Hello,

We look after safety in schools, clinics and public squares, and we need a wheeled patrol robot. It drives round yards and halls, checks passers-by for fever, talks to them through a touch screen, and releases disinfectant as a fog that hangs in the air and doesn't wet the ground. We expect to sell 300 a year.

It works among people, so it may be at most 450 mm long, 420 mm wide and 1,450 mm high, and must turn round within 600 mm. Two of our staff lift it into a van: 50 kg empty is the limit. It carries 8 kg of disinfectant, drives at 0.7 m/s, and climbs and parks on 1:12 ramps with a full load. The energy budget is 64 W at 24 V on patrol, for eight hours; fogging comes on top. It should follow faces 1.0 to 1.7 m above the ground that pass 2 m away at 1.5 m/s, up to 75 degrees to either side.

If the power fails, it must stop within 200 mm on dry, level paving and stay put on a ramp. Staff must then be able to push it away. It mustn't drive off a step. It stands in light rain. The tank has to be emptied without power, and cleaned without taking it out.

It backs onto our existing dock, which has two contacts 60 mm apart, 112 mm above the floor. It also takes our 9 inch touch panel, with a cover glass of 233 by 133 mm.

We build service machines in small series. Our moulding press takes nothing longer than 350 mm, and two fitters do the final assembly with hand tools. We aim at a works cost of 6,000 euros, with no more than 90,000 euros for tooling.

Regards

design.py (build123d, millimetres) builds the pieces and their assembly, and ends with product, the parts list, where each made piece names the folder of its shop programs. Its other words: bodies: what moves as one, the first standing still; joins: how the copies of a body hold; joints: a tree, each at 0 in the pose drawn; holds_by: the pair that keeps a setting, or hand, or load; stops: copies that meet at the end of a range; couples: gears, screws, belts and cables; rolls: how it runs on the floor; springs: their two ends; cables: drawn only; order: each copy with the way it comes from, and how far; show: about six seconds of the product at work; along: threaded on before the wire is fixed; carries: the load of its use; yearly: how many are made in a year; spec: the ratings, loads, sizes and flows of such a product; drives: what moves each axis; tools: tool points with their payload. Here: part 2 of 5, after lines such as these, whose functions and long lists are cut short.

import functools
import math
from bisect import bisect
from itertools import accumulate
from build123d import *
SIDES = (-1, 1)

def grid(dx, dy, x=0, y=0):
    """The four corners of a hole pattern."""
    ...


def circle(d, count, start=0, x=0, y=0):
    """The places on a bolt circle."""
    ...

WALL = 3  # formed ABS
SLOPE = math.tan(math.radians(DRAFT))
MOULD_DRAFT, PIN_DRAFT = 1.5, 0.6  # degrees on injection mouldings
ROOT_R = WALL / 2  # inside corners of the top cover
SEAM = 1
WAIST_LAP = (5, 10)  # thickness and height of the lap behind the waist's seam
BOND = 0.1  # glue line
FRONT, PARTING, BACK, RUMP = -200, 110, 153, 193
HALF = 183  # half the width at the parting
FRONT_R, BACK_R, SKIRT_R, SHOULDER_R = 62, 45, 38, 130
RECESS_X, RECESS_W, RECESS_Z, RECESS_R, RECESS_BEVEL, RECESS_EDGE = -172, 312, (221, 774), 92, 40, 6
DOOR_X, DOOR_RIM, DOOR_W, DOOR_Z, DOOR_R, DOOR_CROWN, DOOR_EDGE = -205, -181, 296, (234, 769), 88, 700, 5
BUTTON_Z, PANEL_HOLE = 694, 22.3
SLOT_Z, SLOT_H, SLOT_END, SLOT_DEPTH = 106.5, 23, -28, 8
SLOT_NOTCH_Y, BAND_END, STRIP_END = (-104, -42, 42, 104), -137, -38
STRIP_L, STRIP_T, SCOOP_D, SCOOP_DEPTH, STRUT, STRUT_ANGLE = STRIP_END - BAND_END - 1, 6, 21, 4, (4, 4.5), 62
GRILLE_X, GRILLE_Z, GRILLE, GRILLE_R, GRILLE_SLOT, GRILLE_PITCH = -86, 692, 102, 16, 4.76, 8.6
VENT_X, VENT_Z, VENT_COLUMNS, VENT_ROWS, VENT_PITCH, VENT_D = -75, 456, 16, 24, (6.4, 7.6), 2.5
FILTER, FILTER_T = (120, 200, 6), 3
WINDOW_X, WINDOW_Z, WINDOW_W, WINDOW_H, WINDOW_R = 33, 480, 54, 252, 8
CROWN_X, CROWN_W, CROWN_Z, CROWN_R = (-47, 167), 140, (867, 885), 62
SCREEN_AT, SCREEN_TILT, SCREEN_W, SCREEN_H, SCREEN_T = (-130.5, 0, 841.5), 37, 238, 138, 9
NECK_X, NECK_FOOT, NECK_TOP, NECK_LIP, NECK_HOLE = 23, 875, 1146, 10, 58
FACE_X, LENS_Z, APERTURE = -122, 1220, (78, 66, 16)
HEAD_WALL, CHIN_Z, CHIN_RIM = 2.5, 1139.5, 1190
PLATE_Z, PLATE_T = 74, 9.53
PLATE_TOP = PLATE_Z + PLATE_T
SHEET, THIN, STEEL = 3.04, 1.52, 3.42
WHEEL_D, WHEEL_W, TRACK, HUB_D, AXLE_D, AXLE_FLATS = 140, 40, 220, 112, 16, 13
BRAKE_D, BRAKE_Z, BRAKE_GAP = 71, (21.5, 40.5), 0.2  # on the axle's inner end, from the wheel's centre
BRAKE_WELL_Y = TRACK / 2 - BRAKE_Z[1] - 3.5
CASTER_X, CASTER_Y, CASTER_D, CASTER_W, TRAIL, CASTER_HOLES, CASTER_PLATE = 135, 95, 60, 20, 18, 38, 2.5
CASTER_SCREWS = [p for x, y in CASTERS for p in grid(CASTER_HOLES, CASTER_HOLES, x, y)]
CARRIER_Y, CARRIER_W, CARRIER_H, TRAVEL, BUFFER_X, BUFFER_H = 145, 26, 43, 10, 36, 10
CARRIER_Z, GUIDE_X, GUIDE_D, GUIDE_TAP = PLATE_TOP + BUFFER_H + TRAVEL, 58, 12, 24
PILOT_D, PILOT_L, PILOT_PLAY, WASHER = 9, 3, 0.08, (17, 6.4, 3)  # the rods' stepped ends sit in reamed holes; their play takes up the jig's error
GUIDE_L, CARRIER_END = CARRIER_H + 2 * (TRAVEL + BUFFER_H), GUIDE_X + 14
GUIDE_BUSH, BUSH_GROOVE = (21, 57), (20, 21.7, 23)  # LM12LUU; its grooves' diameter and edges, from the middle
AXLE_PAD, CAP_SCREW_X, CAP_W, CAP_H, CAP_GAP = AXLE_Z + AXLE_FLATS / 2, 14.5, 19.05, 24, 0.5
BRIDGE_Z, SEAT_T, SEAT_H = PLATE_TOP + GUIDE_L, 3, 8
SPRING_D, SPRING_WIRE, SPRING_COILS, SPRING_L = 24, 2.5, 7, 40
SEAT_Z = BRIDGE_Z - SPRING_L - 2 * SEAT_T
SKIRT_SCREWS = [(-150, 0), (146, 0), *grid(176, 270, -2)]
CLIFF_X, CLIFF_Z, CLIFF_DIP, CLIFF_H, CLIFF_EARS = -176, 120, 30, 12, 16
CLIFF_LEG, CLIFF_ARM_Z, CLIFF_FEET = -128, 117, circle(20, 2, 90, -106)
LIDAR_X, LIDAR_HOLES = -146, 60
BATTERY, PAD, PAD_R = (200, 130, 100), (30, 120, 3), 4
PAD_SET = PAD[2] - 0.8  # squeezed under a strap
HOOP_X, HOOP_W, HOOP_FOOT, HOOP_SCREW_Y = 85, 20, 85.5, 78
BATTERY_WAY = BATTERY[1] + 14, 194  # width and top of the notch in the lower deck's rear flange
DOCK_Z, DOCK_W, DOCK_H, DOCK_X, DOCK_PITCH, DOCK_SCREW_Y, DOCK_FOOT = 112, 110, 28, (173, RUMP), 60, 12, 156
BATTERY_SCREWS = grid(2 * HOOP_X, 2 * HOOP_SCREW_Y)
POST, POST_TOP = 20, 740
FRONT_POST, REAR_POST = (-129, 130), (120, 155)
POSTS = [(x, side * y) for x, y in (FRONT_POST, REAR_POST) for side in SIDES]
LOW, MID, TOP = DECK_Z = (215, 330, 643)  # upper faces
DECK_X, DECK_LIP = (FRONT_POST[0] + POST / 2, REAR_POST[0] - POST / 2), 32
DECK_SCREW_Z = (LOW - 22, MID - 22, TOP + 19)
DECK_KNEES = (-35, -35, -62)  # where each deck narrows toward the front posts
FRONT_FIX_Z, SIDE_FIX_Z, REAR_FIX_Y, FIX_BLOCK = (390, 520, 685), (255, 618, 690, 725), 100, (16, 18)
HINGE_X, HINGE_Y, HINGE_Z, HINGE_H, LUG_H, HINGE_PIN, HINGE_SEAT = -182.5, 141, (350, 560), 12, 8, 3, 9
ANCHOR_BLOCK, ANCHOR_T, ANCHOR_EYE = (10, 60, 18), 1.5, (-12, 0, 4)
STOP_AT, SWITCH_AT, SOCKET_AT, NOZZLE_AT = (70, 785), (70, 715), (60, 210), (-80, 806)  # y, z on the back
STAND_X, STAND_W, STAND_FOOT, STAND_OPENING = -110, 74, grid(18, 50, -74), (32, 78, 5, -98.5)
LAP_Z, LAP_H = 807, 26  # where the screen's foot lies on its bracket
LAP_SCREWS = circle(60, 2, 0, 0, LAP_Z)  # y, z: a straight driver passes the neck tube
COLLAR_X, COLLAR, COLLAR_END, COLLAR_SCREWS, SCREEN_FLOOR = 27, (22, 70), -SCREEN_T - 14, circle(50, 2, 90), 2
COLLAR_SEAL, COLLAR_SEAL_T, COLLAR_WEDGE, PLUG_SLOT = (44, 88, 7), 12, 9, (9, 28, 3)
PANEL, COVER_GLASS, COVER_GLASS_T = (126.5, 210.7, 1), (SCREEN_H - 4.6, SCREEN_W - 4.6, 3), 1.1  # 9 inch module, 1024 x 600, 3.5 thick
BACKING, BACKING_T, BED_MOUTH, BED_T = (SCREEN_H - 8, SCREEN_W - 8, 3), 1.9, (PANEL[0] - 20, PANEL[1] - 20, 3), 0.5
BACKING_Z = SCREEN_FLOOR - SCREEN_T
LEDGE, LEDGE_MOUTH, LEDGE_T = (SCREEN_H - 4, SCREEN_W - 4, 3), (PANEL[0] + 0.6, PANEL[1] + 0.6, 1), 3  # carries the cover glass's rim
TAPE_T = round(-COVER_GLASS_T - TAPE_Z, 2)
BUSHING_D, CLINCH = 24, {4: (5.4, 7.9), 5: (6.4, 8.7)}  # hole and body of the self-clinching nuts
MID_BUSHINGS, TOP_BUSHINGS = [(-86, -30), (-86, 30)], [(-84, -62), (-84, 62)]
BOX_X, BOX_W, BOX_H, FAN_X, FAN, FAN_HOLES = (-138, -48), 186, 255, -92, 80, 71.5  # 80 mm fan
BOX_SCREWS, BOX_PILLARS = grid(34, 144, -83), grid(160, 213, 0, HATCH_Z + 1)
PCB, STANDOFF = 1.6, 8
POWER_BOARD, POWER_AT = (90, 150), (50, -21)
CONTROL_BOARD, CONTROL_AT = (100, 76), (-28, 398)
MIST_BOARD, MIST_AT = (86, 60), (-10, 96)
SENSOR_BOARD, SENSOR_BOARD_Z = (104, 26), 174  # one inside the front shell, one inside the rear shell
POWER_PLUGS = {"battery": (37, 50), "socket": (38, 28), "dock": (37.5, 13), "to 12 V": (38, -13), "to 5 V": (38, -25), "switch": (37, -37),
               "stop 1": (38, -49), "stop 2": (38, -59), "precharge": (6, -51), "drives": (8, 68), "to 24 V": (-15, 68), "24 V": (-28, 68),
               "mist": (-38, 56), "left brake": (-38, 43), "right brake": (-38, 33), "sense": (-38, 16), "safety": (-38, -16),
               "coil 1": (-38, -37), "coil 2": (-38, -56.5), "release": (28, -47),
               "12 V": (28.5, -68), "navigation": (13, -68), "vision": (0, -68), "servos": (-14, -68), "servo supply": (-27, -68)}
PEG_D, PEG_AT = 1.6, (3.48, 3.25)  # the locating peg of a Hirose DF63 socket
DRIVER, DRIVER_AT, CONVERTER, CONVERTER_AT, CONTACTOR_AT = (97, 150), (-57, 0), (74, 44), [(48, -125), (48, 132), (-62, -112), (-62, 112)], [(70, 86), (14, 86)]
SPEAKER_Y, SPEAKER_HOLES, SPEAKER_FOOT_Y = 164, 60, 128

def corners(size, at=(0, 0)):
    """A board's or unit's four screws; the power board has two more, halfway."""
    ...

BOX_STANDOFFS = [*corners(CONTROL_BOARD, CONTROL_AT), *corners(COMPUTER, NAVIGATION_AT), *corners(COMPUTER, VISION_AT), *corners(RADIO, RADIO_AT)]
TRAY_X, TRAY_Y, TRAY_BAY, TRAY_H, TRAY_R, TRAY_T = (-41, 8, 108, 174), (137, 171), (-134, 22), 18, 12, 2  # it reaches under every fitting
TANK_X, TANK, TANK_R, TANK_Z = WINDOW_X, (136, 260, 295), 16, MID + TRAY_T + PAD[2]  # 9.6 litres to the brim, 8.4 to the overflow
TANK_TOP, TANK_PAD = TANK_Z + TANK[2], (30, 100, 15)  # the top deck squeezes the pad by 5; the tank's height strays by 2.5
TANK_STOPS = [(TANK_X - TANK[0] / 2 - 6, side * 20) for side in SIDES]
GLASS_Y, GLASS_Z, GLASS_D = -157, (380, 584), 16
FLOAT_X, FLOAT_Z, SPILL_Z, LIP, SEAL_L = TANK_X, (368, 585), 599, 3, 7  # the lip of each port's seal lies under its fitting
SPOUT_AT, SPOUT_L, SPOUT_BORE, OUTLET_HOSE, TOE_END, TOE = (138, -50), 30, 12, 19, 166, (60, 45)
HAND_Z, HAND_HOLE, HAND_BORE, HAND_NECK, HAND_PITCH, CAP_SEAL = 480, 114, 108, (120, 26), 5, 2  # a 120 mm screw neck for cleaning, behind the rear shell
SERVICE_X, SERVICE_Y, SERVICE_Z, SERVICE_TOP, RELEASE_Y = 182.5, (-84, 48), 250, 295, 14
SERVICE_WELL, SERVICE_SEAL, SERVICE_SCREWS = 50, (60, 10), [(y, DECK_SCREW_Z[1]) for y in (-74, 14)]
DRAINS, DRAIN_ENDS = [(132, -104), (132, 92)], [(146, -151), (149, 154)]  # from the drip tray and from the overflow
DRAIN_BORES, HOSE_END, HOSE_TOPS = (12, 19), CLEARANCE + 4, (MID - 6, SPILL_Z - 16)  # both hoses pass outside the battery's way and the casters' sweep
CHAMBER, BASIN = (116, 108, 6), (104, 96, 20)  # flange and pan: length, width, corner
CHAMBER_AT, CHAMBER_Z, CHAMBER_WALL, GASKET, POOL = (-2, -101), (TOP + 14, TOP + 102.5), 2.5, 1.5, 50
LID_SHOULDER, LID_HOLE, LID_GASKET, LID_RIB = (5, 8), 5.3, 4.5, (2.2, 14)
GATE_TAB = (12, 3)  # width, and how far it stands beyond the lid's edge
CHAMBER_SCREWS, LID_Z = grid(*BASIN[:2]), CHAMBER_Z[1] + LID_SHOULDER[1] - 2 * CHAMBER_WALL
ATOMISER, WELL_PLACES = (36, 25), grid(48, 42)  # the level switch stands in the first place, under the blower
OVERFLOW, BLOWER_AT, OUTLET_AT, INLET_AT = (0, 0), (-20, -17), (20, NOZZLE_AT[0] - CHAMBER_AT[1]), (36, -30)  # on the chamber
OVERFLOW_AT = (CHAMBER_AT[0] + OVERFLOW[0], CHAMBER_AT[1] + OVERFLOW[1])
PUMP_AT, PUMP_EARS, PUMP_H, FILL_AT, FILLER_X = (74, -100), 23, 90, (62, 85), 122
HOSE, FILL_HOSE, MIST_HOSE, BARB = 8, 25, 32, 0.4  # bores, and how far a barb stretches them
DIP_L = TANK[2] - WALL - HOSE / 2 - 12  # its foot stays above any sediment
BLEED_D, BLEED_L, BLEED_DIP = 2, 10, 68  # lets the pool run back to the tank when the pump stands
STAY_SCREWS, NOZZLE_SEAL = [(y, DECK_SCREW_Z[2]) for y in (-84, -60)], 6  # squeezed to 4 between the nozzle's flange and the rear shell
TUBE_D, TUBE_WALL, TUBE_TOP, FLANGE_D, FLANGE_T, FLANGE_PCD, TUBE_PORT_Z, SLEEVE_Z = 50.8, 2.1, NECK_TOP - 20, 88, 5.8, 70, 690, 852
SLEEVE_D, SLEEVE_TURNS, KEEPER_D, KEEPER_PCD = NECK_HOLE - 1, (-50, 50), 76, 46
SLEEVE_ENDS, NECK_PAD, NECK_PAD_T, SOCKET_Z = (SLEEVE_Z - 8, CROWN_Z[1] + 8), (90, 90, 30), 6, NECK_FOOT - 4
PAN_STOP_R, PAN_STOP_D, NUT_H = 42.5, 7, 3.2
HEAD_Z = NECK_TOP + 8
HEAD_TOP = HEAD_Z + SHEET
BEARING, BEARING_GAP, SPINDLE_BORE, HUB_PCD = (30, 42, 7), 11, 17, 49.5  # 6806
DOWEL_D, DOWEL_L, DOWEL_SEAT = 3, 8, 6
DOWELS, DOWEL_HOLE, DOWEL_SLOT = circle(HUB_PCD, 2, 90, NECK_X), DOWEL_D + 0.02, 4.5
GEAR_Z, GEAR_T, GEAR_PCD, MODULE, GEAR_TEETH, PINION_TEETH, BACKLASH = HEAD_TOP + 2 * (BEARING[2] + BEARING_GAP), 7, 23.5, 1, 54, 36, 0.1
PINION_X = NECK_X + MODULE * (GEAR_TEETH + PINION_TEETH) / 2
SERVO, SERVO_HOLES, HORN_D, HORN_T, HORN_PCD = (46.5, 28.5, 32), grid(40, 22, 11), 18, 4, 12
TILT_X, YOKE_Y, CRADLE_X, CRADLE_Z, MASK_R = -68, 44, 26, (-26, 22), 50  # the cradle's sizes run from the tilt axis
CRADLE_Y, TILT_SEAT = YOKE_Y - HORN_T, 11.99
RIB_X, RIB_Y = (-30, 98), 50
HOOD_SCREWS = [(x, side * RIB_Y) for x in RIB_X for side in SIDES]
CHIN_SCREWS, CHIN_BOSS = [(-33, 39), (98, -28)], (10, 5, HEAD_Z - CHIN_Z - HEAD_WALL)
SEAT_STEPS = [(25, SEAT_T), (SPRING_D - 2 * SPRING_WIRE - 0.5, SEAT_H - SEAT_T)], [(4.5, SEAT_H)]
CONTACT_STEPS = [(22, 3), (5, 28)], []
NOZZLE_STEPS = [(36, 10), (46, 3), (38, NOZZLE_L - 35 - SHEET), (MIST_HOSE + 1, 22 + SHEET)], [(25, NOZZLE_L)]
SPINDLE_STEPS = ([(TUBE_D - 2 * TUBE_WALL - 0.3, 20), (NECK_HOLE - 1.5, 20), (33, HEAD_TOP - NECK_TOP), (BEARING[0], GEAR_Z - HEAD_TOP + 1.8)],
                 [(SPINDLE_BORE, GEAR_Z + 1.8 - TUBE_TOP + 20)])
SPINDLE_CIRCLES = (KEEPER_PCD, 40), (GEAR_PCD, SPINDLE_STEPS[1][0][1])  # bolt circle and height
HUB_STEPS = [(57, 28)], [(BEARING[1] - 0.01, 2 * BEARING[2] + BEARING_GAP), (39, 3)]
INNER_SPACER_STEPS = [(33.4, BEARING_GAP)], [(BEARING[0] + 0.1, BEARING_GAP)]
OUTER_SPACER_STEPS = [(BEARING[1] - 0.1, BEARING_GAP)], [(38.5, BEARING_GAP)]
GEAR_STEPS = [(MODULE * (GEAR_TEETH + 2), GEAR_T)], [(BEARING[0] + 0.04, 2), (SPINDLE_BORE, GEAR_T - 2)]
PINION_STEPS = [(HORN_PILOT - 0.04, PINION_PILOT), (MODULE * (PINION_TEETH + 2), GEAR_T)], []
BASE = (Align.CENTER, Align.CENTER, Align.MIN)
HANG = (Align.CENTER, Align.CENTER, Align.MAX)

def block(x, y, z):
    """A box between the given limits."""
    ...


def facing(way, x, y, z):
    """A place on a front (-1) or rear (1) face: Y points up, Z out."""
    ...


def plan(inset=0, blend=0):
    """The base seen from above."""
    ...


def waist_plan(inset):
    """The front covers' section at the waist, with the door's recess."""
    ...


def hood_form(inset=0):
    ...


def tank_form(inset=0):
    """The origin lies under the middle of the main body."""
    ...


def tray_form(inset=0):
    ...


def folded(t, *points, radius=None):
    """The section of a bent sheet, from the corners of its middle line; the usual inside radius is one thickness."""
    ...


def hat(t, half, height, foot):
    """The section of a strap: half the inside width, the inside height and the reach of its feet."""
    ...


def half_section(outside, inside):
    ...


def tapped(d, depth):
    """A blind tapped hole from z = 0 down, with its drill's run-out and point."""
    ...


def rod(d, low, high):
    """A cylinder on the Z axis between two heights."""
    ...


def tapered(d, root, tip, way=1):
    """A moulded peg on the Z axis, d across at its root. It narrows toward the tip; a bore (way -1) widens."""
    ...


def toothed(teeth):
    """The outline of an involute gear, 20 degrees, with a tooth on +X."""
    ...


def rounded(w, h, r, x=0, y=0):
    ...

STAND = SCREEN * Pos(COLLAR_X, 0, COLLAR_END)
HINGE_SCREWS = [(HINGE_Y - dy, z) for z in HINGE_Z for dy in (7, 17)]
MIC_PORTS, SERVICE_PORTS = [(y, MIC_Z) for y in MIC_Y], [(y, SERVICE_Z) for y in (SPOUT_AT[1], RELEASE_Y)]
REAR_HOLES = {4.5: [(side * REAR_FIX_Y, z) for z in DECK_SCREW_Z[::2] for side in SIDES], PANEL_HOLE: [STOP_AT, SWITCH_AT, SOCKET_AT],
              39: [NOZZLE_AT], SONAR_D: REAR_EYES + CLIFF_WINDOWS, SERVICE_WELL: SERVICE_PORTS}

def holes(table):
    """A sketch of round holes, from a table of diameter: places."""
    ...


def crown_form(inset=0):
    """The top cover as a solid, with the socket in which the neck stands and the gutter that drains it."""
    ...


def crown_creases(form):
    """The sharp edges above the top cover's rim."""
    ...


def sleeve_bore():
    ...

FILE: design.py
def make_top_cover():
    """Rain that enters the socket leaves by its gutter, onto the shoulder; the sleeve keeps it from the neck tube."""
    with BuildPart() as cover:
        add(crown_form())
        with BuildPart(mode=Mode.SUBTRACT) as room:
            add(crown_form(WALL))
            fillet(crown_creases(room.part), ROOT_R / 2)  # smaller in these narrow grooves, so that the skin doesn't sink
            rib = Plane.XY.offset(CROWN_Z[1]) * rounded(2, 2 * CROWN_W, 0.5, FILLER_X + 22)  # shuts the tail off
            extrude(rib, CROWN_Z[0] - CROWN_Z[1], taper=PIN_DRAFT, mode=Mode.SUBTRACT)
            fillet(crown_creases(room.part), ROOT_R / 2)
        with Locations((NECK_X, 0)):
            for tip in SLEEVE_ENDS:
                add(tapered(SLEEVE_D, SOCKET_Z - WALL / 2, tip))  # sleeve on the neck tube
        rings = cover.edges().filter_by(GeomType.CIRCLE).filter_by(lambda e: abs(e.radius - SLEEVE_D / 2) < 0.1).sort_by(Axis.Z)
        fillet([rings[0], rings[-1]], ROOT_R)
        add(sleeve_bore(), mode=Mode.SUBTRACT)
        with Locations(*SLEEVE_SCREWS):
            add(rod(4, -8, 1), mode=Mode.SUBTRACT)
        with Locations((FILLER_X, 0)):
            add(rod(34.4, CROWN_Z[0], CROWN_Z[1]), mode=Mode.SUBTRACT)  # filler
    return cover.part


def radial(z, d, turns):
    """Places round the neck, with Z pointing out."""
    return [Location((NECK_X, 0, z), turn) * facing(1, d / 2, 0, 0) for turn in turns]


SLEEVE_SCREWS = radial(SLEEVE_Z, SLEEVE_D - 0.4, SLEEVE_TURNS)


def screen_form(inset=0, floor=0):
    with BuildPart() as form:
        extrude(rounded(SCREEN_H - 2 * inset, SCREEN_W - 2 * inset, 5 - inset), floor - SCREEN_T, taper=MOULD_DRAFT)
        fillet(form.edges().group_by(Axis.Z)[0], 1.5 * SCREEN_FLOOR - floor)
    return form.part


def lead_notch():
    """For the lead of the small camera on the upper edge."""
    return block((SCREEN_H / 2 - 2, SCREEN_H / 2), (-1, 1), (-2.5, 0))


def make_screen_housing():
    """A thin tray for the panel. The origin is the middle of the glass."""
    back = Plane.XY.offset(-SCREEN_T)
    with BuildPart() as housing:
        add(screen_form())
        add([screen_form(1.8, SCREEN_FLOOR), lead_notch()], mode=Mode.SUBTRACT)
        extrude(back * rounded(*COLLAR, 5, COLLAR_X), COLLAR_END + SCREEN_T, taper=PIN_DRAFT)  # collar
        extrude(back * rounded(COLLAR[0] - 3, COLLAR[1] - 3, 3.5, COLLAR_X), COLLAR_END + SCREEN_T, taper=-PIN_DRAFT, mode=Mode.SUBTRACT)
        extrude(rounded(*PLUG_SLOT, COLLAR_X), -SCREEN_T, mode=Mode.SUBTRACT)
        with Locations((COLLAR_X, 0)):
            with Locations(*COLLAR_SCREWS):
                add(tapered(9.3, -SCREEN_T, COLLAR_END))
                add(tapered(4.8, COLLAR_END, BACKING_Z), mode=Mode.SUBTRACT)
    return housing.part


def make_screen_backing():
    """Bonded into the housing. Its two studs clamp the collar on the foot, so that the plastic floor isn't bent"""
    with BuildPart() as plate:
        with BuildSketch():
            RectangleRounded(*BACKING)
            with Locations((COLLAR_X, 0)):
                add([rounded(*PLUG_SLOT), holes({4: COLLAR_SCREWS})], mode=Mode.SUBTRACT)
        extrude(amount=BACKING_T)
    return plate.part


def make_collar_seal():
    """A wedge of closed-cell foam round the collar, squeezed by 25 to 33% between the screen and the shoulder"""
    with BuildPart() as seal:
        extrude(rounded(*COLLAR_SEAL), COLLAR_SEAL_T)
        extrude(rounded(*COLLAR, 5), COLLAR_SEAL_T, mode=Mode.SUBTRACT)
        split(bisect_by=Plane(Location((COLLAR_SEAL[0] / 2, 0, COLLAR_SEAL_T), (0, -COLLAR_WEDGE, 0))), keep=Keep.BOTTOM)
    return seal.part


def make_screen_bed():
    """Adhesive foam under the panel's edge"""
    with BuildPart() as bed:
        extrude(rounded(*PANEL), BED_T)
        extrude(rounded(*BED_MOUTH), BED_T, mode=Mode.SUBTRACT)
    return bed.part


def panel_frame(t):
    with BuildPart() as frame:
        extrude(rounded(*LEDGE), t)
        extrude(rounded(*LEDGE_MOUTH), t, mode=Mode.SUBTRACT)
    return frame.part


def make_screen_ledge():
    """Stands on the backing round the panel, and is bonded to the housing's wall all round"""
    return panel_frame(LEDGE_T)


def make_glass_tape():
    """Closed-cell adhesive foam that bonds the cover glass's rim to the ledge and keeps water out"""
    return panel_frame(TAPE_T)


def make_waist_lap():
    """Bonded inside the front shell's edge; it rises behind the seam and locates the shoulder"""
    inner = WALL + WAIST_LAP[0]
    with BuildPart() as lap:
        with BuildSketch():
            add(waist_plan(WALL + BOND))
            with BuildSketch(mode=Mode.SUBTRACT) as room:
                add(plan(inner))
                split(bisect_by=Plane.YZ.offset(RECESS_X + inner))
                fillet(room.vertices().group_by(Axis.X)[0], 5)
            split(bisect_by=Plane.YZ.offset(PARTING - SEAM), keep=Keep.BOTTOM)
        extrude(amount=WAIST_LAP[1])
    return lap.part


def make_slot_ledge():
    """Floor and roof of the lidar's groove."""
    with BuildPart() as ledge:
        with BuildSketch():
            add(plan(WALL + BOND))
            add(plan(SLOT_DEPTH + WALL), mode=Mode.SUBTRACT)
            split(bisect_by=Plane.YZ.offset(SLOT_END + 16), keep=Keep.BOTTOM)
        extrude(amount=WALL)
    return ledge.part


def make_lidar_band():
    """Black acrylic that passes the lidar's infrared."""
    inset = SLOT_DEPTH + WALL / 2
    side = [(x, HALF - inset - (PARTING - x) * SLOPE) for x in (FRONT + inset, BAND_END)]
    with BuildPart() as band:
        extrude(folded(WALL, *((x, -y) for x, y in side[::-1]), *side, radius=FRONT_R - inset), SLOT_H / 2, both=True)
    return band.part


def make_slot_strip():
    """The white wall of the groove along each side, scooped out at the end of the dark band. The origin lies under that end."""
    with BuildPart() as strip:
        Box(STRIP_L, SLOT_H, STRIP_T, align=(Align.MIN, Align.CENTER, Align.MIN))
        with Locations((0, 0, STRIP_T)):
            Cylinder(SCOOP_D / 2, SCOOP_DEPTH, align=HANG, mode=Mode.SUBTRACT)
    return strip.part


def make_slot_strut():
    """Crosses the dark band at each front corner."""
    with BuildPart() as strut:
        Box(STRUT[1], SLOT_H, STRUT[0])
    return strut.part


WINDOW_SCREWS = [(side * (WINDOW_W / 2 - 4.5), z) for side in SIDES for z in (-105, 0, 105)]


def make_window_frame():
    with BuildPart() as frame:
        with BuildSketch():
            RectangleRounded(WINDOW_W + 20, WINDOW_H + 20, WINDOW_R)
            RectangleRounded(WINDOW_W - 6, WINDOW_H - 10, 4, mode=Mode.SUBTRACT)
            with Locations(*WINDOW_SCREWS):
                Circle(3.5)
                Circle(0.85, mode=Mode.SUBTRACT)
        extrude(amount=-2 * WALL)
    return frame.part


def make_window_pane():
    with BuildPart() as pane:
        with BuildSketch():
            RectangleRounded(WINDOW_W - 1, WINDOW_H - 1, WINDOW_R)
            add(holes({2.6: WINDOW_SCREWS}), mode=Mode.SUBTRACT)
        extrude(amount=1.5)
    return pane.part


def make_filter():
    """Open-cell foam behind each perforated field"""
    with BuildPart() as mat:
        extrude(rounded(*FILTER), FILTER_T)
    return mat.part


def make_shell_block():
    """Bonded inside a cover and screwed to a rear post. The origin is the screw's seat"""
    reach = HALF - WALL - BOND - REAR_POST[1]
    with BuildPart() as lug:
        with BuildSketch():
            Polygon((0, -9), (0, reach), (-FIX_BLOCK[0], reach - FIX_BLOCK[0] * SLOPE), (-FIX_BLOCK[0], -9), align=None)
        extrude(amount=FIX_BLOCK[1] / 2, both=True)
        extrude(Plane.YZ * holes({5: [(0, 0)]}), -FIX_BLOCK[0], mode=Mode.SUBTRACT)
    return lug.part


def hinge_outline():
    """Cranked, so that the door's rim can swing in behind it."""
    floor, heel = RECESS_X - HINGE_X, HINGE_X - DOOR_RIM - 0.05
    with BuildSketch() as outline:
        Polygon((-3.5, 0), (-3.5, -22), (floor, -22), (floor, heel), (3.5, heel), (3.5, 0), align=None)
        Circle(3.5)
        fillet(outline.vertices().group_by(Axis.Y)[0], 1.5)
    return outline.sketch


def make_hinge_foot():
    with BuildPart() as foot:
        extrude(hinge_outline(), HINGE_H / 2, both=True)
        with Locations((0, 0, HINGE_H / 2 - HINGE_SEAT)):
            add(rod(HINGE_PIN - 0.1, 0, HINGE_SEAT), mode=Mode.SUBTRACT)
            Cone(0, (HINGE_PIN - 0.1) / 2, 0.3 * HINGE_PIN, align=HANG, mode=Mode.SUBTRACT)
        with Locations(*(facing(1, RECESS_X - HINGE_X, y - HINGE_Y, z - HINGE_Z[0]) for y, z in HINGE_SCREWS[:2])):
            add(rod(2.4, -15, 0), mode=Mode.SUBTRACT)
    return foot.part


def make_door_lug():
    with BuildPart() as lug:
        with BuildSketch():
            with Locations((-8.5, -15)):
                Rectangle(15, 30)
            Circle(3.5)
            with Locations((DOOR_X + DOOR_CROWN - HINGE_X, -HINGE_Y)):
                Circle(DOOR_CROWN - WALL - BOND, mode=Mode.INTERSECT)
            Circle(HINGE_PIN / 2 + 0.15, mode=Mode.SUBTRACT)
        extrude(amount=LUG_H / 2, both=True)
    return lug.part


def make_anchor_block():
    """Solvent-welded to the door's bare inside; the check rope's anchor is screwed to it. The origin is the anchor's seat"""
    (t, w, h), radius = ANCHOR_BLOCK, DOOR_CROWN - WALL - BOND
    with BuildPart() as lug:
        with BuildSketch():
            Rectangle(2 * t, w, align=(Align.MAX, Align.CENTER))
            with Locations((radius - t, 0)):
                Circle(radius, mode=Mode.INTERSECT)
        extrude(amount=h / 2, both=True)
        extrude(Plane.YZ * holes({5: [(0, 0)]}), -2 * t, mode=Mode.SUBTRACT)
    return lug.part


def hood_rib(x):
    """An arch bonded under the hood; its legs stand on the head plate"""
    with BuildPart() as rib:
        with BuildSketch(Plane.YZ.offset(x)), Locations((0, HEAD_TOP)):
            Rectangle(2 * RIB_Y + 12, 170, align=(Align.CENTER, Align.MIN))
            RectangleRounded(2 * RIB_Y - 12, 254, 20, mode=Mode.SUBTRACT)
        extrude(amount=5, both=True)
        add(hood_form(HEAD_WALL + BOND), mode=Mode.INTERSECT)
        with Locations(*((x, side * RIB_Y) for side in SIDES)):
            add(rod(5, HEAD_TOP, HEAD_TOP + 11), mode=Mode.SUBTRACT)
    return rib.part


def make_chin_spacer():
    """A boss bonded into the chin"""
    return sleeve(*CHIN_BOSS[:2], 0, CHIN_BOSS[2])


def make_front_rib():
    return hood_rib(RIB_X[0])


def make_rear_rib():
    return hood_rib(RIB_X[1])


# ================================================================ Base and suspension
def on_both(*xs):
    """The places at these x on both wheel carriers' lines."""
    return [(x, side * CARRIER_Y) for side in SIDES for x in xs]


GUIDES, BUFFERS = on_both(-GUIDE_X, GUIDE_X), on_both(-BUFFER_X, BUFFER_X)
CLIFF_STANDS = [Location((0, side * CASTER_Y, PLATE_TOP), turn) for turn in (0, 180) for side in SIDES]
CLIFF_SEAT = Location((CLIFF_X, 0, CLIFF_Z - PLATE_TOP), (0, -CLIFF_DIP, 0)) * facing(-1, CLIFF_H, 0, 0)  # on its bracket
CLIFF_FOOT_SCREWS = [tuple((at * Pos(p)).position)[:2] for at in CLIFF_STANDS for p in CLIFF_FEET]
DOCK_FOOT_SCREWS = [(DOCK_FOOT, side * DOCK_SCREW_Y) for side in SIDES]
LIDAR_SCREWS = grid(LIDAR_HOLES, LIDAR_HOLES, LIDAR_X)
PLATE_TAPS = {5: CASTER_SCREWS + BUFFERS, 4: SKIRT_SCREWS + BATTERY_SCREWS + DOCK_FOOT_SCREWS + CLIFF_FOOT_SCREWS}
PLATE_HOLES = {5.5: POSTS, 3.6: LIDAR_SCREWS}


def make_base_plate():
    inner, outer = (TRACK / 2 + side * (WHEEL_W / 2 + 3.5) for side in SIDES)
    brake, tyre, axle = BRAKE_D / 2 + 4, WHEEL_D / 2 + 5, CAP_SCREW_X + 11
    well = [(brake, BRAKE_WELL_Y), (brake, inner), (tyre, inner), (tyre, outer), (axle, outer), (axle, HALF)]
    with BuildPart() as plate:
        with BuildSketch() as outline:
            add(plan(8))
            with BuildSketch(mode=Mode.SUBTRACT):
                Polygon(*well, *((-x, y) for x, y in well[::-1]), align=None)
                mirror(about=Plane.XZ)
            fillet(outline.vertices().filter_by_position(Axis.X, -80, 80), 4)
            for table in (PLATE_TAPS, PLATE_HOLES, {PILOT_D: GUIDES}, {bore + 6: [at] for bore, at in zip(DRAIN_BORES, DRAIN_ENDS)}):
                add(holes(table), mode=Mode.SUBTRACT)
        extrude(amount=PLATE_T)
    return plate.part


def carrier_outline():
    """A leg for the axle, a wing for each bushing, and a notch between them for the spring."""
    leg, top = CAP_SCREW_X + 6.5, CARRIER_Z + CARRIER_H
    half = [(leg, AXLE_PAD), (leg, CARRIER_Z), (CARRIER_END, CARRIER_Z), (CARRIER_END, top), (leg, top), (leg, SEAT_Z)]
    with BuildSketch(Plane.XZ) as outline:
        Polygon(*half, *((-x, z) for x, z in half[::-1]), align=None)
        fillet(outline.vertices().filter_by(lambda v: abs(v.X) < BUFFER_X and AXLE_PAD + 1 < v.Y < top - 1), 7)
        fillet(outline.vertices().filter_by(lambda v: abs(v.X) > GUIDE_X), 0.5)
    return outline.sketch


def make_wheel_carrier():
    """The origin lies on the floor under the axle."""
    with BuildPart() as carrier:
        extrude(carrier_outline(), CARRIER_W / 2, both=True)
        extrude(holes({GUIDE_BUSH[0]: circle(2 * GUIDE_X, 2)}), BRIDGE_Z, mode=Mode.SUBTRACT)
        chamfer(carrier.edges().filter_by(GeomType.CIRCLE).filter_by(lambda e: abs(e.radius - GUIDE_BUSH[0] / 2) < 0.01), 0.4)
        with Locations(*(Location((side * CAP_SCREW_X, 0, AXLE_PAD), (180, 0, 0)) for side in SIDES)):
            add(tapped(5, 12), mode=Mode.SUBTRACT)
        with Locations((0, 0, SEAT_Z)):
            add(tapped(4, 10), mode=Mode.SUBTRACT)
    return carrier.part


def make_axle_cap():
    """Its groove is shallower than the axle's flats, so that the screws squeeze them."""
    with BuildPart() as cap:
        Box(2 * CAP_SCREW_X + 13, CAP_W, CAP_H, align=HANG)
        Box(AXLE_D + 0.2, CARRIER_W, AXLE_FLATS - CAP_GAP, align=HANG, mode=Mode.SUBTRACT)
        with GridLocations(2 * CAP_SCREW_X, 0, 2, 1):
            Hole(5.5 / 2)
    return cap.part


def turned(steps):
    with BuildPart() as piece:
        revolve(half_section(*steps), Axis.Z)
    return piece.part


def sleeve(outer, inner, low, high):
    with BuildPart() as tube:
        add(rod(outer, low, high))
        add(rod(inner, low, high), mode=Mode.SUBTRACT)
    return tube.part


def make_spring_seat():
    return turned(SEAT_STEPS)


def make_spring():
    return sleeve(SPRING_D, SPRING_D - 2 * SPRING_WIRE, 0, SPRING_L)


def make_spring_bridge():
    """Ties the tops of both rods. Its screws start 7 before the spring bears, and draw it down."""
    with BuildPart() as bridge:
        with BuildSketch():
            RectangleRounded(2 * CARRIER_END, CARRIER_W, 5)
            add(holes({PILOT_D: circle(2 * GUIDE_X, 2), 5: circle(2 * BUFFER_X, 2), 4: [(0, 0)]}), mode=Mode.SUBTRACT)
        extrude(amount=STEEL)
    return bridge.part


def make_battery_tray():
    """Open at the rear, where the battery slides out once the dock bracket is off."""
    end = BATTERY[0] / 2 + 1 + THIN / 2
    with BuildPart() as tray:
        extrude(Plane.XZ * folded(THIN, (-end, 20), (-end, THIN / 2), (BATTERY[0] / 2, THIN / 2)), BATTERY[1] / 2 - 3, both=True)
        for side in SIDES:
            extrude(rounded(HOOP_W, 2 * HOOP_FOOT, 3, side * HOOP_X), THIN)
        extrude(holes({4.5: BATTERY_SCREWS}), THIN, mode=Mode.SUBTRACT)
    return tray.part


def make_battery_strap():
    with BuildPart() as strap:
        extrude(Plane.YZ * hat(THIN, BATTERY[1] / 2 + 0.5, BATTERY[2] + PAD_SET, HOOP_FOOT), HOOP_W / 2, both=True)
        extrude(holes({4.5: circle(2 * HOOP_SCREW_Y, 2, 90)}), THIN, mode=Mode.SUBTRACT)
    return strap.part


def make_pad():
    with BuildPart() as pad:
        extrude(rounded(*PAD[:2], PAD_R), PAD[2])
    return pad.part


def make_dock_bracket():
    """Its front leg stops the battery, its rear leg carries the contacts."""
    stop, x = BATTERY[0] / 2 + 1 + SHEET / 2, DOCK_X[0] - SHEET / 2
    with BuildPart() as bracket:
        extrude(Plane.XZ * folded(SHEET, (stop, 20), (stop, SHEET / 2), (x, SHEET / 2), (x, DOCK_Z + 10 - PLATE_TOP)), 20, both=True)
        extrude(holes({4.5: DOCK_FOOT_SCREWS}), SHEET, mode=Mode.SUBTRACT)
        extrude(Plane.YZ * holes({4.5: [(side * DOCK_SCREW_Y, DOCK_Z - PLATE_TOP) for side in SIDES]}), RUMP, mode=Mode.SUBTRACT)
    return bracket.part


def make_cliff_bracket():
    """Stands behind the lidar's field and reaches over its beam."""
    tip, arm = (CLIFF_SEAT * Pos(0, 7, -SHEET / 2)).position, CLIFF_ARM_Z - PLATE_TOP
    knee = tip.X + (tip.Z - arm) * math.tan(math.radians(CLIFF_DIP))
    with BuildPart() as bracket:
        profile = folded(SHEET, (tip.X, tip.Z), (knee, arm), (CLIFF_LEG, arm), (CLIFF_LEG, SHEET / 2), (CLIFF_LEG + 29, SHEET / 2))
        extrude(Plane.XZ * profile, CLIFF_EARS + 5, both=True)
        extrude(holes({4.5: CLIFF_FEET}), SHEET, mode=Mode.SUBTRACT)
        extrude(CLIFF_SEAT * holes({3: circle(2 * CLIFF_EARS, 2)}), -SHEET, mode=Mode.SUBTRACT)
    return bracket.part


def make_dock_block():
    with BuildPart() as bar:
        extrude(rounded(DOCK_W, DOCK_H, 5), DOCK_X[0] - DOCK_X[1])
        with GridLocations(DOCK_PITCH, 0, 2, 1):
            Hole(5.5 / 2)
        with GridLocations(2 * DOCK_SCREW_Y, 0, 2, 1):
            add(tapped(4, 11), mode=Mode.SUBTRACT)
    return bar.part


def make_dock_contact():
    return turned(CONTACT_STEPS)

# ================================================================ Frame
POST_QUARTER = [(POST / 2, POST / 2 - 1), (POST / 2 - 1, POST / 2), (3, POST / 2), (3, 8.2), (6.5, 8.2), (6.5, 6.5), (4.5, 4.5)]  # slot 6
POST_HALF = POST_QUARTER + [(-x, y) for x, y in POST_QUARTER[::-1]]
POST_SECTION = POST_HALF + [(-x, -y) for x, y in POST_HALF]


def post(way):
    """A profile with two slots, tapped at its foot and, from the side given, for the decks."""
    with BuildPart() as upright:
        with BuildSketch():
            Polygon(*POST_SECTION, align=None)
        extrude(amount=POST_TOP - PLATE_TOP)
        with Locations(Rot(180, 0, 0), *(facing(way, way * POST / 2, 0, z - PLATE_TOP) for z in DECK_SCREW_Z)):
            add(tapped(5, 13), mode=Mode.SUBTRACT)
    return upright.part


def make_front_post():
    with BuildPart() as upright:
        add(post(1))
        with Locations(*(facing(-1, -POST / 2, 0, z - PLATE_TOP) for z in FRONT_FIX_Z)):
            add(tapped(4, 10), mode=Mode.SUBTRACT)
    return upright.part


def make_rear_post():
    with BuildPart() as upright:
        add(post(-1))
        extrude(Plane.YZ * holes({4.5: [(0, z - PLATE_TOP) for z in SIDE_FIX_Z]}), POST, both=True, mode=Mode.SUBTRACT)
    return upright.part


def deck(level, *tables):
    """A shelf between the posts with a flange at each end. The origin lies in its upper face."""
    screw = DECK_SCREW_Z[level] - DECK_Z[level]
    lip, ends = math.copysign(DECK_LIP - SHEET / 2, screw) - SHEET / 2, (DECK_X[0] + SHEET / 2, DECK_X[1] - SHEET / 2)
    narrow, wide = FRONT_POST[1] + POST / 2, REAR_POST[1] + POST / 2
    knee = DECK_KNEES[level]
    side = [(DECK_X[1] + 1, wide), (knee, wide), (knee - 25, narrow), (DECK_X[0] - 1, narrow)]
    with BuildPart() as shelf:
        extrude(Plane.XZ * folded(SHEET, (ends[0], lip), (ends[0], -SHEET / 2), (ends[1], -SHEET / 2), (ends[1], lip)), HALF, both=True)
        with BuildSketch():
            Polygon(*side, *((x, -y) for x, y in side[::-1]), align=None)
            for table in tables:
                add(holes(table), mode=Mode.SUBTRACT)
        extrude(amount=2 * DECK_LIP, both=True, mode=Mode.INTERSECT)
        for x, y in (FRONT_POST, REAR_POST):
            extrude(Plane.YZ * holes({5.5: [(-y, screw), (y, screw)]}), x, mode=Mode.SUBTRACT)
        if FLANGE_NUTS[level]:
            extrude(Plane.YZ * holes({CLINCH[4][0]: [(y, screw) for y, _ in FLANGE_NUTS[level]]}), DECK_X[1], mode=Mode.SUBTRACT)
    return shelf.part


CONTACTOR_SCREWS = [p for at in CONTACTOR_AT for p in circle(44, 2, 0, *at)]
UNIT_SCREWS = corners(DRIVER, DRIVER_AT) + [p for at in CONVERTER_AT for p in circle(CONVERTER[0] - 10, 2, 0, *at)] + CONTACTOR_SCREWS
PUMP_SCREWS, FLANGE_SCREWS = circle(2 * PUMP_EARS, 2, 90, *PUMP_AT), circle(FLANGE_PCD, 4, 45, NECK_X)
SPEAKER_FEET = grid(30, 2 * SPEAKER_FOOT_Y, GRILLE_X)
CHAMBER_FEET = [(CHAMBER_AT[0] + x, CHAMBER_AT[1] + y) for x, y in CHAMBER_SCREWS]
DECK_NUTS = UNIT_SCREWS, BOX_SCREWS, STAND_FOOT + PUMP_SCREWS + SPEAKER_FEET + CHAMBER_FEET
FLANGE_NUTS = REAR_HOLES[4.5][:2], SERVICE_SCREWS, REAR_HOLES[4.5][2:] + STAY_SCREWS


def make_lower_deck():
    with BuildPart() as shelf:
        add(deck(0, {CLINCH[4][0]: DECK_NUTS[0], 4.2: corners(POWER_BOARD, POWER_AT)}))
        extrude(Plane.YZ * rounded(BATTERY_WAY[0], 40, 4, 0, BATTERY_WAY[1] - LOW - 20), RUMP, mode=Mode.SUBTRACT)
    return shelf.part


def make_middle_deck():
    return deck(1, {CLINCH[4][0]: DECK_NUTS[1], BUSHING_D: MID_BUSHINGS})


def make_top_deck():
    return deck(2, {CLINCH[4][0]: DECK_NUTS[2] + TANK_STOPS, 4.2: corners(MIST_BOARD, MIST_AT)},
                {CLINCH[5][0]: FLANGE_SCREWS, BUSHING_D: TOP_BUSHINGS, 16: [PUMP_AT, OVERFLOW_AT], 46: [FILL_AT]})


def make_dry_box():
    """Open to the front. The origin lies under the outside of its back."""
    depth, half, t = BOX_X[0] - BOX_X[1], BOX_W / 2 - THIN / 2, THIN / 2
    fan = (FAN_X - BOX_X[1], VENT_Z - MID)
    with BuildPart() as box:
        extrude(Plane.XY.offset(BOX_H / 2) * folded(THIN, (depth, -half), (-t, -half), (-t, half), (depth, half)), BOX_H / 2 - 3 * THIN, both=True)
        extrude(Plane.XZ * folded(THIN, (depth, t), (-t, t), (-t, BOX_H - t), (depth, BOX_H - t)), BOX_W / 2 - 3 * THIN, both=True)
        extrude(Pos(0, 0, -MID) * (Plane.YZ * holes({4.2: BOX_STANDOFFS, 4.5: BOX_PILLARS})), -THIN, mode=Mode.SUBTRACT)
        extrude(Plane.XZ * holes({FAN - 6: [fan], 5.2: grid(FAN_HOLES, FAN_HOLES, *fan)}), BOX_W, both=True, mode=Mode.SUBTRACT)
        extrude(Pos(-BOX_X[1], 0, 0) * holes({4.5: BOX_SCREWS, BUSHING_D: MID_BUSHINGS}), THIN, mode=Mode.SUBTRACT)
        extrude(Pos(-BOX_X[1], 0, BOX_H) * holes({BUSHING_D: TOP_BUSHINGS}), -THIN, mode=Mode.SUBTRACT)
    return box.part


def make_box_cover():
    with BuildPart() as cover:
        extrude(rounded(BOX_W - 2 * THIN - 1, BOX_H - 2 * THIN - 1, 3), WALL)
        extrude(Pos(0, -MID - BOX_H / 2) * holes({4.5: BOX_PILLARS}), WALL, mode=Mode.SUBTRACT)
    return cover.part


def make_screen_bracket():
    x = STAND_X - SHEET
    with BuildPart() as bracket:
        extrude(Plane.XZ * folded(SHEET, (x, LAP_Z + LAP_H / 2 - TOP), (x, SHEET / 2), (STAND_X + 52, SHEET / 2)), STAND_W / 2 + 2, both=True)
        extrude(holes({4.5: STAND_FOOT}), SHEET, mode=Mode.SUBTRACT)
        extrude(Pos(0, 0, -TOP) * (Plane.YZ * holes({CLINCH[4][0]: LAP_SCREWS})), FRONT, mode=Mode.SUBTRACT)
    return bracket.part


def make_screen_foot():
    """Fixed under the collar on the bench; its tongue drops through the shoulder, behind the bracket."""
    tip = (STAND * Pos(COLLAR[0] / 2, 0, -SHEET / 2)).position
    knee = tip.Z - (tip.X - STAND_X) * math.tan(math.radians(SCREEN_TILT))
    with BuildPart() as foot:
        extrude(Plane.XZ * folded(SHEET, (tip.X, tip.Z), (STAND_X, knee), (STAND_X, LAP_Z - LAP_H / 2)), STAND_W / 2, both=True)
        extrude(Plane.YZ * holes({5: LAP_SCREWS}), FRONT, mode=Mode.SUBTRACT)
        for opening in (holes({4.5: COLLAR_SCREWS}), rounded(*PLUG_SLOT)):
            extrude(STAND * opening, -SHEET, mode=Mode.SUBTRACT)
    return foot.part


def make_nozzle_stay():
    """Holds the nozzle on the top deck, so that the rear shell comes off without it. X and Y are the robot's y and z."""
    (left, foot), (right, _), (y, z) = *STAY_SCREWS, NOZZLE_AT
    with BuildPart() as stay:
        with BuildSketch() as outline:
            Polygon((left - 8, foot - 10), (right + 8, foot - 10), (y + 25, z + 25), (y - 25, z + 25), (y - 25, z - 25), align=None)
            fillet(outline.vertices(), 8)
            add(holes({4.5: STAY_SCREWS, MIST_HOSE + 1.3: [NOZZLE_AT]}), mode=Mode.SUBTRACT)
        extrude(amount=SHEET)
    return stay.part


def make_service_stay():
    """Hangs from the middle deck and carries the drain valve and the brakes' release knob."""
    near, far, web = DECK_X[1] + SHEET / 2, SERVICE_X - SHEET / 2, SERVICE_TOP - SHEET / 2
    with BuildPart() as stay:
        profile = folded(SHEET, (near, DECK_SCREW_Z[1] + 14), (near, web), (far, web), (far, SERVICE_Z - SERVICE_SEAL[0] / 2 - 3))
        extrude(Plane.XZ.offset(-sum(SERVICE_Y) / 2) * profile, (SERVICE_Y[1] - SERVICE_Y[0]) / 2, both=True)
        extrude(Plane.YZ * holes({4.5: SERVICE_SCREWS, PANEL_HOLE: SERVICE_PORTS}), RUMP, mode=Mode.SUBTRACT)
        extrude(holes({OUTLET_HOSE + 14: [SPOUT_AT]}), MID, mode=Mode.SUBTRACT)
    return stay.part


def make_speaker_baffle():
    """The origin lies on the deck, under the middle of its outer face, which looks toward -Y."""
    centre = GRILLE_Z - TOP
    with BuildPart() as baffle:
        extrude(Plane.YZ * folded(THIN, (THIN / 2, 20), (THIN / 2, THIN / 2), (SPEAKER_Y - SPEAKER_FOOT_Y + 8, THIN / 2)), 23, both=True)
        extrude(Plane.XZ * rounded(GRILLE, GRILLE - 6, 12, 0, centre + 4), -THIN)
        extrude(Plane.XZ * holes({66: [(0, centre)], 3.4: grid(SPEAKER_HOLES, SPEAKER_HOLES, 0, centre)}), -THIN, mode=Mode.SUBTRACT)
        extrude(holes({4.5: [(x - GRILLE_X, SPEAKER_Y - y) for x, y in SPEAKER_FEET if y > 0]}), THIN, mode=Mode.SUBTRACT)
    return baffle.part


def board(size):
    with BuildPart() as laminate:
        extrude(rounded(*size, 3), PCB)
        extrude(holes({3.2: corners(size)}), PCB, mode=Mode.SUBTRACT)
    return laminate.part


def make_power_board():
    pegs = [Vector(POWER_PLUGS[name]) + side * Vector(PEG_AT) for side, name in zip(SIDES, ("servos", "servo supply"))]
    with BuildPart() as laminate:
        add(board(POWER_BOARD))
        extrude(holes({PEG_D: pegs}), PCB, mode=Mode.SUBTRACT)
    return laminate.part


def make_control_board():
    return board(CONTROL_BOARD)


def make_mist_board():
    return board(MIST_BOARD)


def make_sensor_board():
    with BuildPart() as laminate:
        extrude(rounded(*SENSOR_BOARD, 3), PCB)
    return laminate.part


# ================================================================ Liquid and mist
def sideways(side, x, y, z):
    """A place on a left (-1) or right (1) face: Y points up, Z out."""
    return Plane((x, y, z), (-side, 0, 0), (0, side, 0)).location


GLASS_PORTS, FLOAT_PORTS = [sideways(-1, TANK_X, -TANK[1] / 2, z) for z in GLASS_Z], [sideways(1, FLOAT_X, TANK[1] / 2, z) for z in FLOAT_Z]
SPILL_PORT = facing(1, TANK_X + TANK[0] / 2, DRAINS[1][1], SPILL_Z)
HAND_PORT, SPOUT_PORT = facing(1, TANK_X + TANK[0] / 2, SPOUT_AT[1], HAND_Z), Location((*SPOUT_AT, TANK_Z - SPOUT_L), (180, 0, 0))
FILL_PORT = Pos(*FILL_AT, TANK_TOP)
TANK_PORTS = {16: [*GLASS_PORTS, Pos(*OVERFLOW_AT, TANK_TOP), Pos(*PUMP_AT, TANK_TOP)], 25: [*FLOAT_PORTS, FILL_PORT, SPILL_PORT], SPOUT_BORE: [SPOUT_PORT]}
TANK_AT = Location((TANK_X, 0, TANK_Z))


def make_tank():
    with BuildPart() as tank:
        add(tank_form())
        add(tank_form(WALL), mode=Mode.SUBTRACT)
        for d, places in TANK_PORTS.items():
            with Locations(*(TANK_AT.inverse() * at for at in places)):
                Cylinder(d / 2, 4 * WALL, mode=Mode.SUBTRACT)
        add(TANK_AT.inverse() * HAND_PORT * rod(HAND_HOLE, -2 * WALL, 1), mode=Mode.SUBTRACT)
    return tank.part


TRAY_HOLES = {DRAIN_BORES[0] + BARB + 0.1: DRAINS[:1], BUSHING_D: [SPOUT_AT]}
BLEED = Location((OVERFLOW[0] - 6, OVERFLOW[1], CHAMBER_Z[0] + CHAMBER_WALL + 2.2 - TOP), (0, BLEED_DIP - 90, 0))  # at the standpipe's foot


def make_drip_tray():
    with BuildPart() as tray:
        add(tray_form())
        split(bisect_by=Plane.XY.offset(TRAY_H), keep=Keep.BOTTOM)
        add(tray_form(TRAY_T), mode=Mode.SUBTRACT)
        extrude(holes(TRAY_HOLES), TRAY_T, mode=Mode.SUBTRACT)
    return tray.part


def make_tank_pad():
    with BuildPart() as pad:
        extrude(rounded(*TANK_PAD[:2], PAD_R), TANK_PAD[2])
    return pad.part


def make_sight_glass():
    return sleeve(GLASS_D, GLASS_D - 4, 0, GLASS_Z[1] - GLASS_Z[0] - 16)


def chamber_mouth(inset=CHAMBER_WALL):
    return rounded(BASIN[0] - 2 * inset, BASIN[1] - 2 * inset, BASIN[2] - inset)


def chamber_form(inset=0):
    with BuildPart() as form:
        extrude(Plane.XY.offset(CHAMBER_Z[1] - TOP) * chamber_mouth(inset), CHAMBER_Z[0] - CHAMBER_Z[1] + inset, taper=MOULD_DRAFT)
        fillet(form.edges().group_by(Axis.Z)[0], 4 - inset)
    return form.part


def chamber_shot():
    """The standpipe keeps the pool at its depth over the atomisers and returns the rest to the tank. The origin lies on the deck."""
    floor, rim = CHAMBER_Z[0] + CHAMBER_WALL / 2 - TOP, CHAMBER_Z[1] - TOP
    with BuildPart() as chamber:
        add(chamber_form())
        extrude(Plane.XY.offset(rim) * rounded(*CHAMBER), -CHAMBER_WALL)
        add(chamber_form(CHAMBER_WALL), mode=Mode.SUBTRACT)
        with Locations(OVERFLOW):
            for tip in (TANK_TOP - 10 - TOP, floor + POOL):
                add(tapered(12.4, floor, tip))
                add(tapered(HOSE - 0.5, floor, tip, -1), mode=Mode.SUBTRACT)
        with Locations(*WELL_PLACES):
            Hole(12.3 / 2)
        with Locations(*CHAMBER_SCREWS):
            Hole(LID_HOLE / 2)
    return chamber.part


def make_mist_chamber():
    with BuildPart() as chamber:
        add(chamber_shot())
        add(BLEED * rod(BLEED_D, -BLEED_L, 4), mode=Mode.SUBTRACT)
    return chamber.part


def make_chamber_gasket():
    """Soft closed-cell EPDM sponge."""
    with BuildPart() as gasket:
        with BuildSketch():
            RectangleRounded(*CHAMBER)
            add([chamber_mouth(), holes({LID_HOLE: CHAMBER_SCREWS})], mode=Mode.SUBTRACT)
        extrude(amount=LID_GASKET)
    return gasket.part


BLOWER_SCREWS = grid(32, 32, *BLOWER_AT)  # 40 mm fan
SPIGOTS = (OUTLET_AT, MIST_HOSE, 22), (INLET_AT, HOSE, 16)


def lid_bores():
    return [Pos(at) * tapered(d - 3.6, CHAMBER_WALL + height, 0, -1) for at, d, height in SPIGOTS]


def make_chamber_lid():
    """The rib that hangs in the chamber's mouth stiffens and centres the lid, and sheds condensate inside the gasket."""
    with BuildPart() as lid:
        extrude(chamber_mouth(CHAMBER_WALL + 0.5), -LID_RIB[1], taper=MOULD_DRAFT)
        extrude(chamber_mouth(CHAMBER_WALL + 0.5 + LID_RIB[0]), -LID_RIB[1], taper=-PIN_DRAFT, mode=Mode.SUBTRACT)
        extrude(rounded(*CHAMBER), CHAMBER_WALL)
        extrude(rounded(GATE_TAB[0], 2 * GATE_TAB[1], 2, 0, CHAMBER[1] / 2), CHAMBER_WALL)  # keeps the gate's scar off the gasket
        for at, d, height in SPIGOTS:
            add(Pos(at) * tapered(d + 0.4, CHAMBER_WALL, CHAMBER_WALL + height))
        add(lid_bores(), mode=Mode.SUBTRACT)
        extrude(holes({35: [BLOWER_AT], LID_HOLE: CHAMBER_SCREWS}), CHAMBER_WALL, mode=Mode.SUBTRACT)
        with Locations(*BLOWER_SCREWS):
            add(tapered(6, 0, -6))
            add(blower_pilot(), mode=Mode.SUBTRACT)
    return lid.part


def blower_pilot():
    return tapered(2.4, CHAMBER_WALL, -4.5)


def make_dip_tube():
    """Its foot is cut aslant, so that the tank's floor can't shut it."""
    with BuildPart() as tube:
        add(sleeve(HOSE, HOSE - 2, -HOSE, DIP_L))
        split(bisect_by=Plane((0, 0, 0), z_dir=(-1, 0, 1)))
    return tube.part


def make_nozzle():
    return turned(NOZZLE_STEPS)


# ================================================================ Neck and head
SPINDLE_SCREWS = radial(TUBE_TOP - 10, TUBE_D, (60, 180, 300))
TUBE_AT, SPINDLE_AT = Location((NECK_X, 0, TOP + 1)), Location((NECK_X, 0, TUBE_TOP - 20))
TUBE_HOLES = {4.5: SPINDLE_SCREWS, 2.8: radial(SLEEVE_Z, TUBE_D, SLEEVE_TURNS), 22: radial(TUBE_PORT_Z, TUBE_D, (180,))}


def make_neck_tube():
    with BuildPart() as tube:
        add(sleeve(TUBE_D, TUBE_D - 2 * TUBE_WALL, 0, TUBE_TOP - TOP - 1))
        for d, places in TUBE_HOLES.items():
            with Locations(*(TUBE_AT.inverse() * at for at in places)):
                Cylinder(d / 2, 20, mode=Mode.SUBTRACT)
    return tube.part


def make_neck_flange():
    with BuildPart() as flange:
        add(sleeve(FLANGE_D, TUBE_D + 0.2, 0, FLANGE_T))
        with PolarLocations(FLANGE_PCD / 2, 4, 45):
            Hole(5.5 / 2)
    return flange.part


def make_spindle():
    with BuildPart() as spindle:
        add(turned(SPINDLE_STEPS))
        with Locations(*(SPINDLE_AT.inverse() * at for at in SPINDLE_SCREWS)):
            add(rod(4, -20, 0), mode=Mode.SUBTRACT)
        for pcd, z in SPINDLE_CIRCLES:
            with Locations((0, 0, z)), PolarLocations(pcd / 2, 3):
                add(tapped(3, 8), mode=Mode.SUBTRACT)
    return spindle.part


def make_neck_keeper():
    """Holds the neck cover down. The ends of its wide half stop the head."""
    with BuildPart() as ring:
        with BuildSketch() as outline:
            Circle(PAN_STOP_R + 5.5)
            split(bisect_by=Plane.YZ.offset(PAN_STOP_D / 2))
            fillet(outline.vertices().group_by(Axis.X)[0], 2)
            Circle(KEEPER_D / 2)
            add(holes({34.5: [(0, 0)], 3.4: circle(KEEPER_PCD, 3)}), mode=Mode.SUBTRACT)
        extrude(amount=SHEET)
    return ring.part


def make_pan_hub():
    with BuildPart() as hub:
        add(turned(HUB_STEPS))
        with PolarLocations(HUB_PCD / 2, 4, 45), Locations(Rot(180, 0, 0)):
            add(tapped(3, 8), mode=Mode.SUBTRACT)
        with PolarLocations(HUB_PCD / 2, 2, 90), Locations((0, 0, DOWEL_SEAT)):
            Cylinder((DOWEL_D - 0.02) / 2, DOWEL_SEAT, align=HANG, mode=Mode.SUBTRACT)
            Cone(1.4, 0, 0.84, align=BASE, mode=Mode.SUBTRACT)
    return hub.part


def make_inner_spacer():
    return turned(INNER_SPACER_STEPS)


def make_outer_spacer():
    return turned(OUTER_SPACER_STEPS)


def gear(steps, teeth, screws):
    with BuildPart() as wheel:
        add(turned(steps))
        extrude(toothed(teeth), 2 * GEAR_T, both=True, mode=Mode.INTERSECT)
        extrude(holes(screws), 2 * GEAR_T, mode=Mode.SUBTRACT)
    return wheel.part


def make_pan_gear():
    return gear(GEAR_STEPS, GEAR_TEETH, {3.2: circle(GEAR_PCD, 3)})


def make_pinion():
    return gear(PINION_STEPS, PINION_TEETH, {2.7: circle(HORN_PCD, 4)})


PAN_SERVO_AT = Location((PINION_X, 0, HEAD_TOP + SERVO[2]))
TILT_SERVO_AT = Plane((TILT_X, -YOKE_Y, LENS_Z), (0, 0, -1), (0, 1, 0)).location


def head_plate_blank():
    """The head's chassis, with the tilt yoke folded up at its front. The origin lies in its underside."""
    leg, axis = YOKE_Y - SHEET / 2, LENS_Z - HEAD_Z
    with BuildPart() as plate:
        extrude(Plane.YZ.offset(TILT_X) * folded(SHEET, (-leg, axis + 17), (-leg, SHEET / 2), (leg, SHEET / 2), (leg, axis + 17)), 17, both=True)
        add(block((TILT_X, RIB_X[0]), (-34, 34), (0, SHEET)))
        extrude(rounded(RIB_X[1] - RIB_X[0] + 18, 2 * RIB_Y + 18, 9, sum(RIB_X) / 2), SHEET)
        extrude(holes({39: [(NECK_X, 0)], 3.4: circle(HUB_PCD, 4, 45, NECK_X), 4.5: [*HOOD_SCREWS, *CHIN_SCREWS, (NECK_X - PAN_STOP_R, 0)],
                       DOWEL_HOLE: DOWELS[:1], 2.5: [(PINION_X + x, y) for x, y in SERVO_HOLES]}), SHEET, mode=Mode.SUBTRACT)
        extrude(Plane.XZ * holes({HORN_D + 1.5: [(TILT_X, axis)], 2.5: [(TILT_X + y, axis - x) for x, y in SERVO_HOLES]}), YOKE_Y, mode=Mode.SUBTRACT)
        extrude(Plane.XZ * holes({TILT_SEAT: [(TILT_X, axis)]}), -YOKE_Y, mode=Mode.SUBTRACT)  # MF126 bearing
    return plate.part


def dowel_slot():
    with BuildSketch() as slot, Locations(DOWELS[1]):
        SlotOverall(DOWEL_SLOT, DOWEL_HOLE, 90)
    return slot.sketch


def make_head_plate():
    with BuildPart() as plate:
        add(head_plate_blank())
        extrude(dowel_slot(), SHEET, mode=Mode.SUBTRACT)
    return plate.part
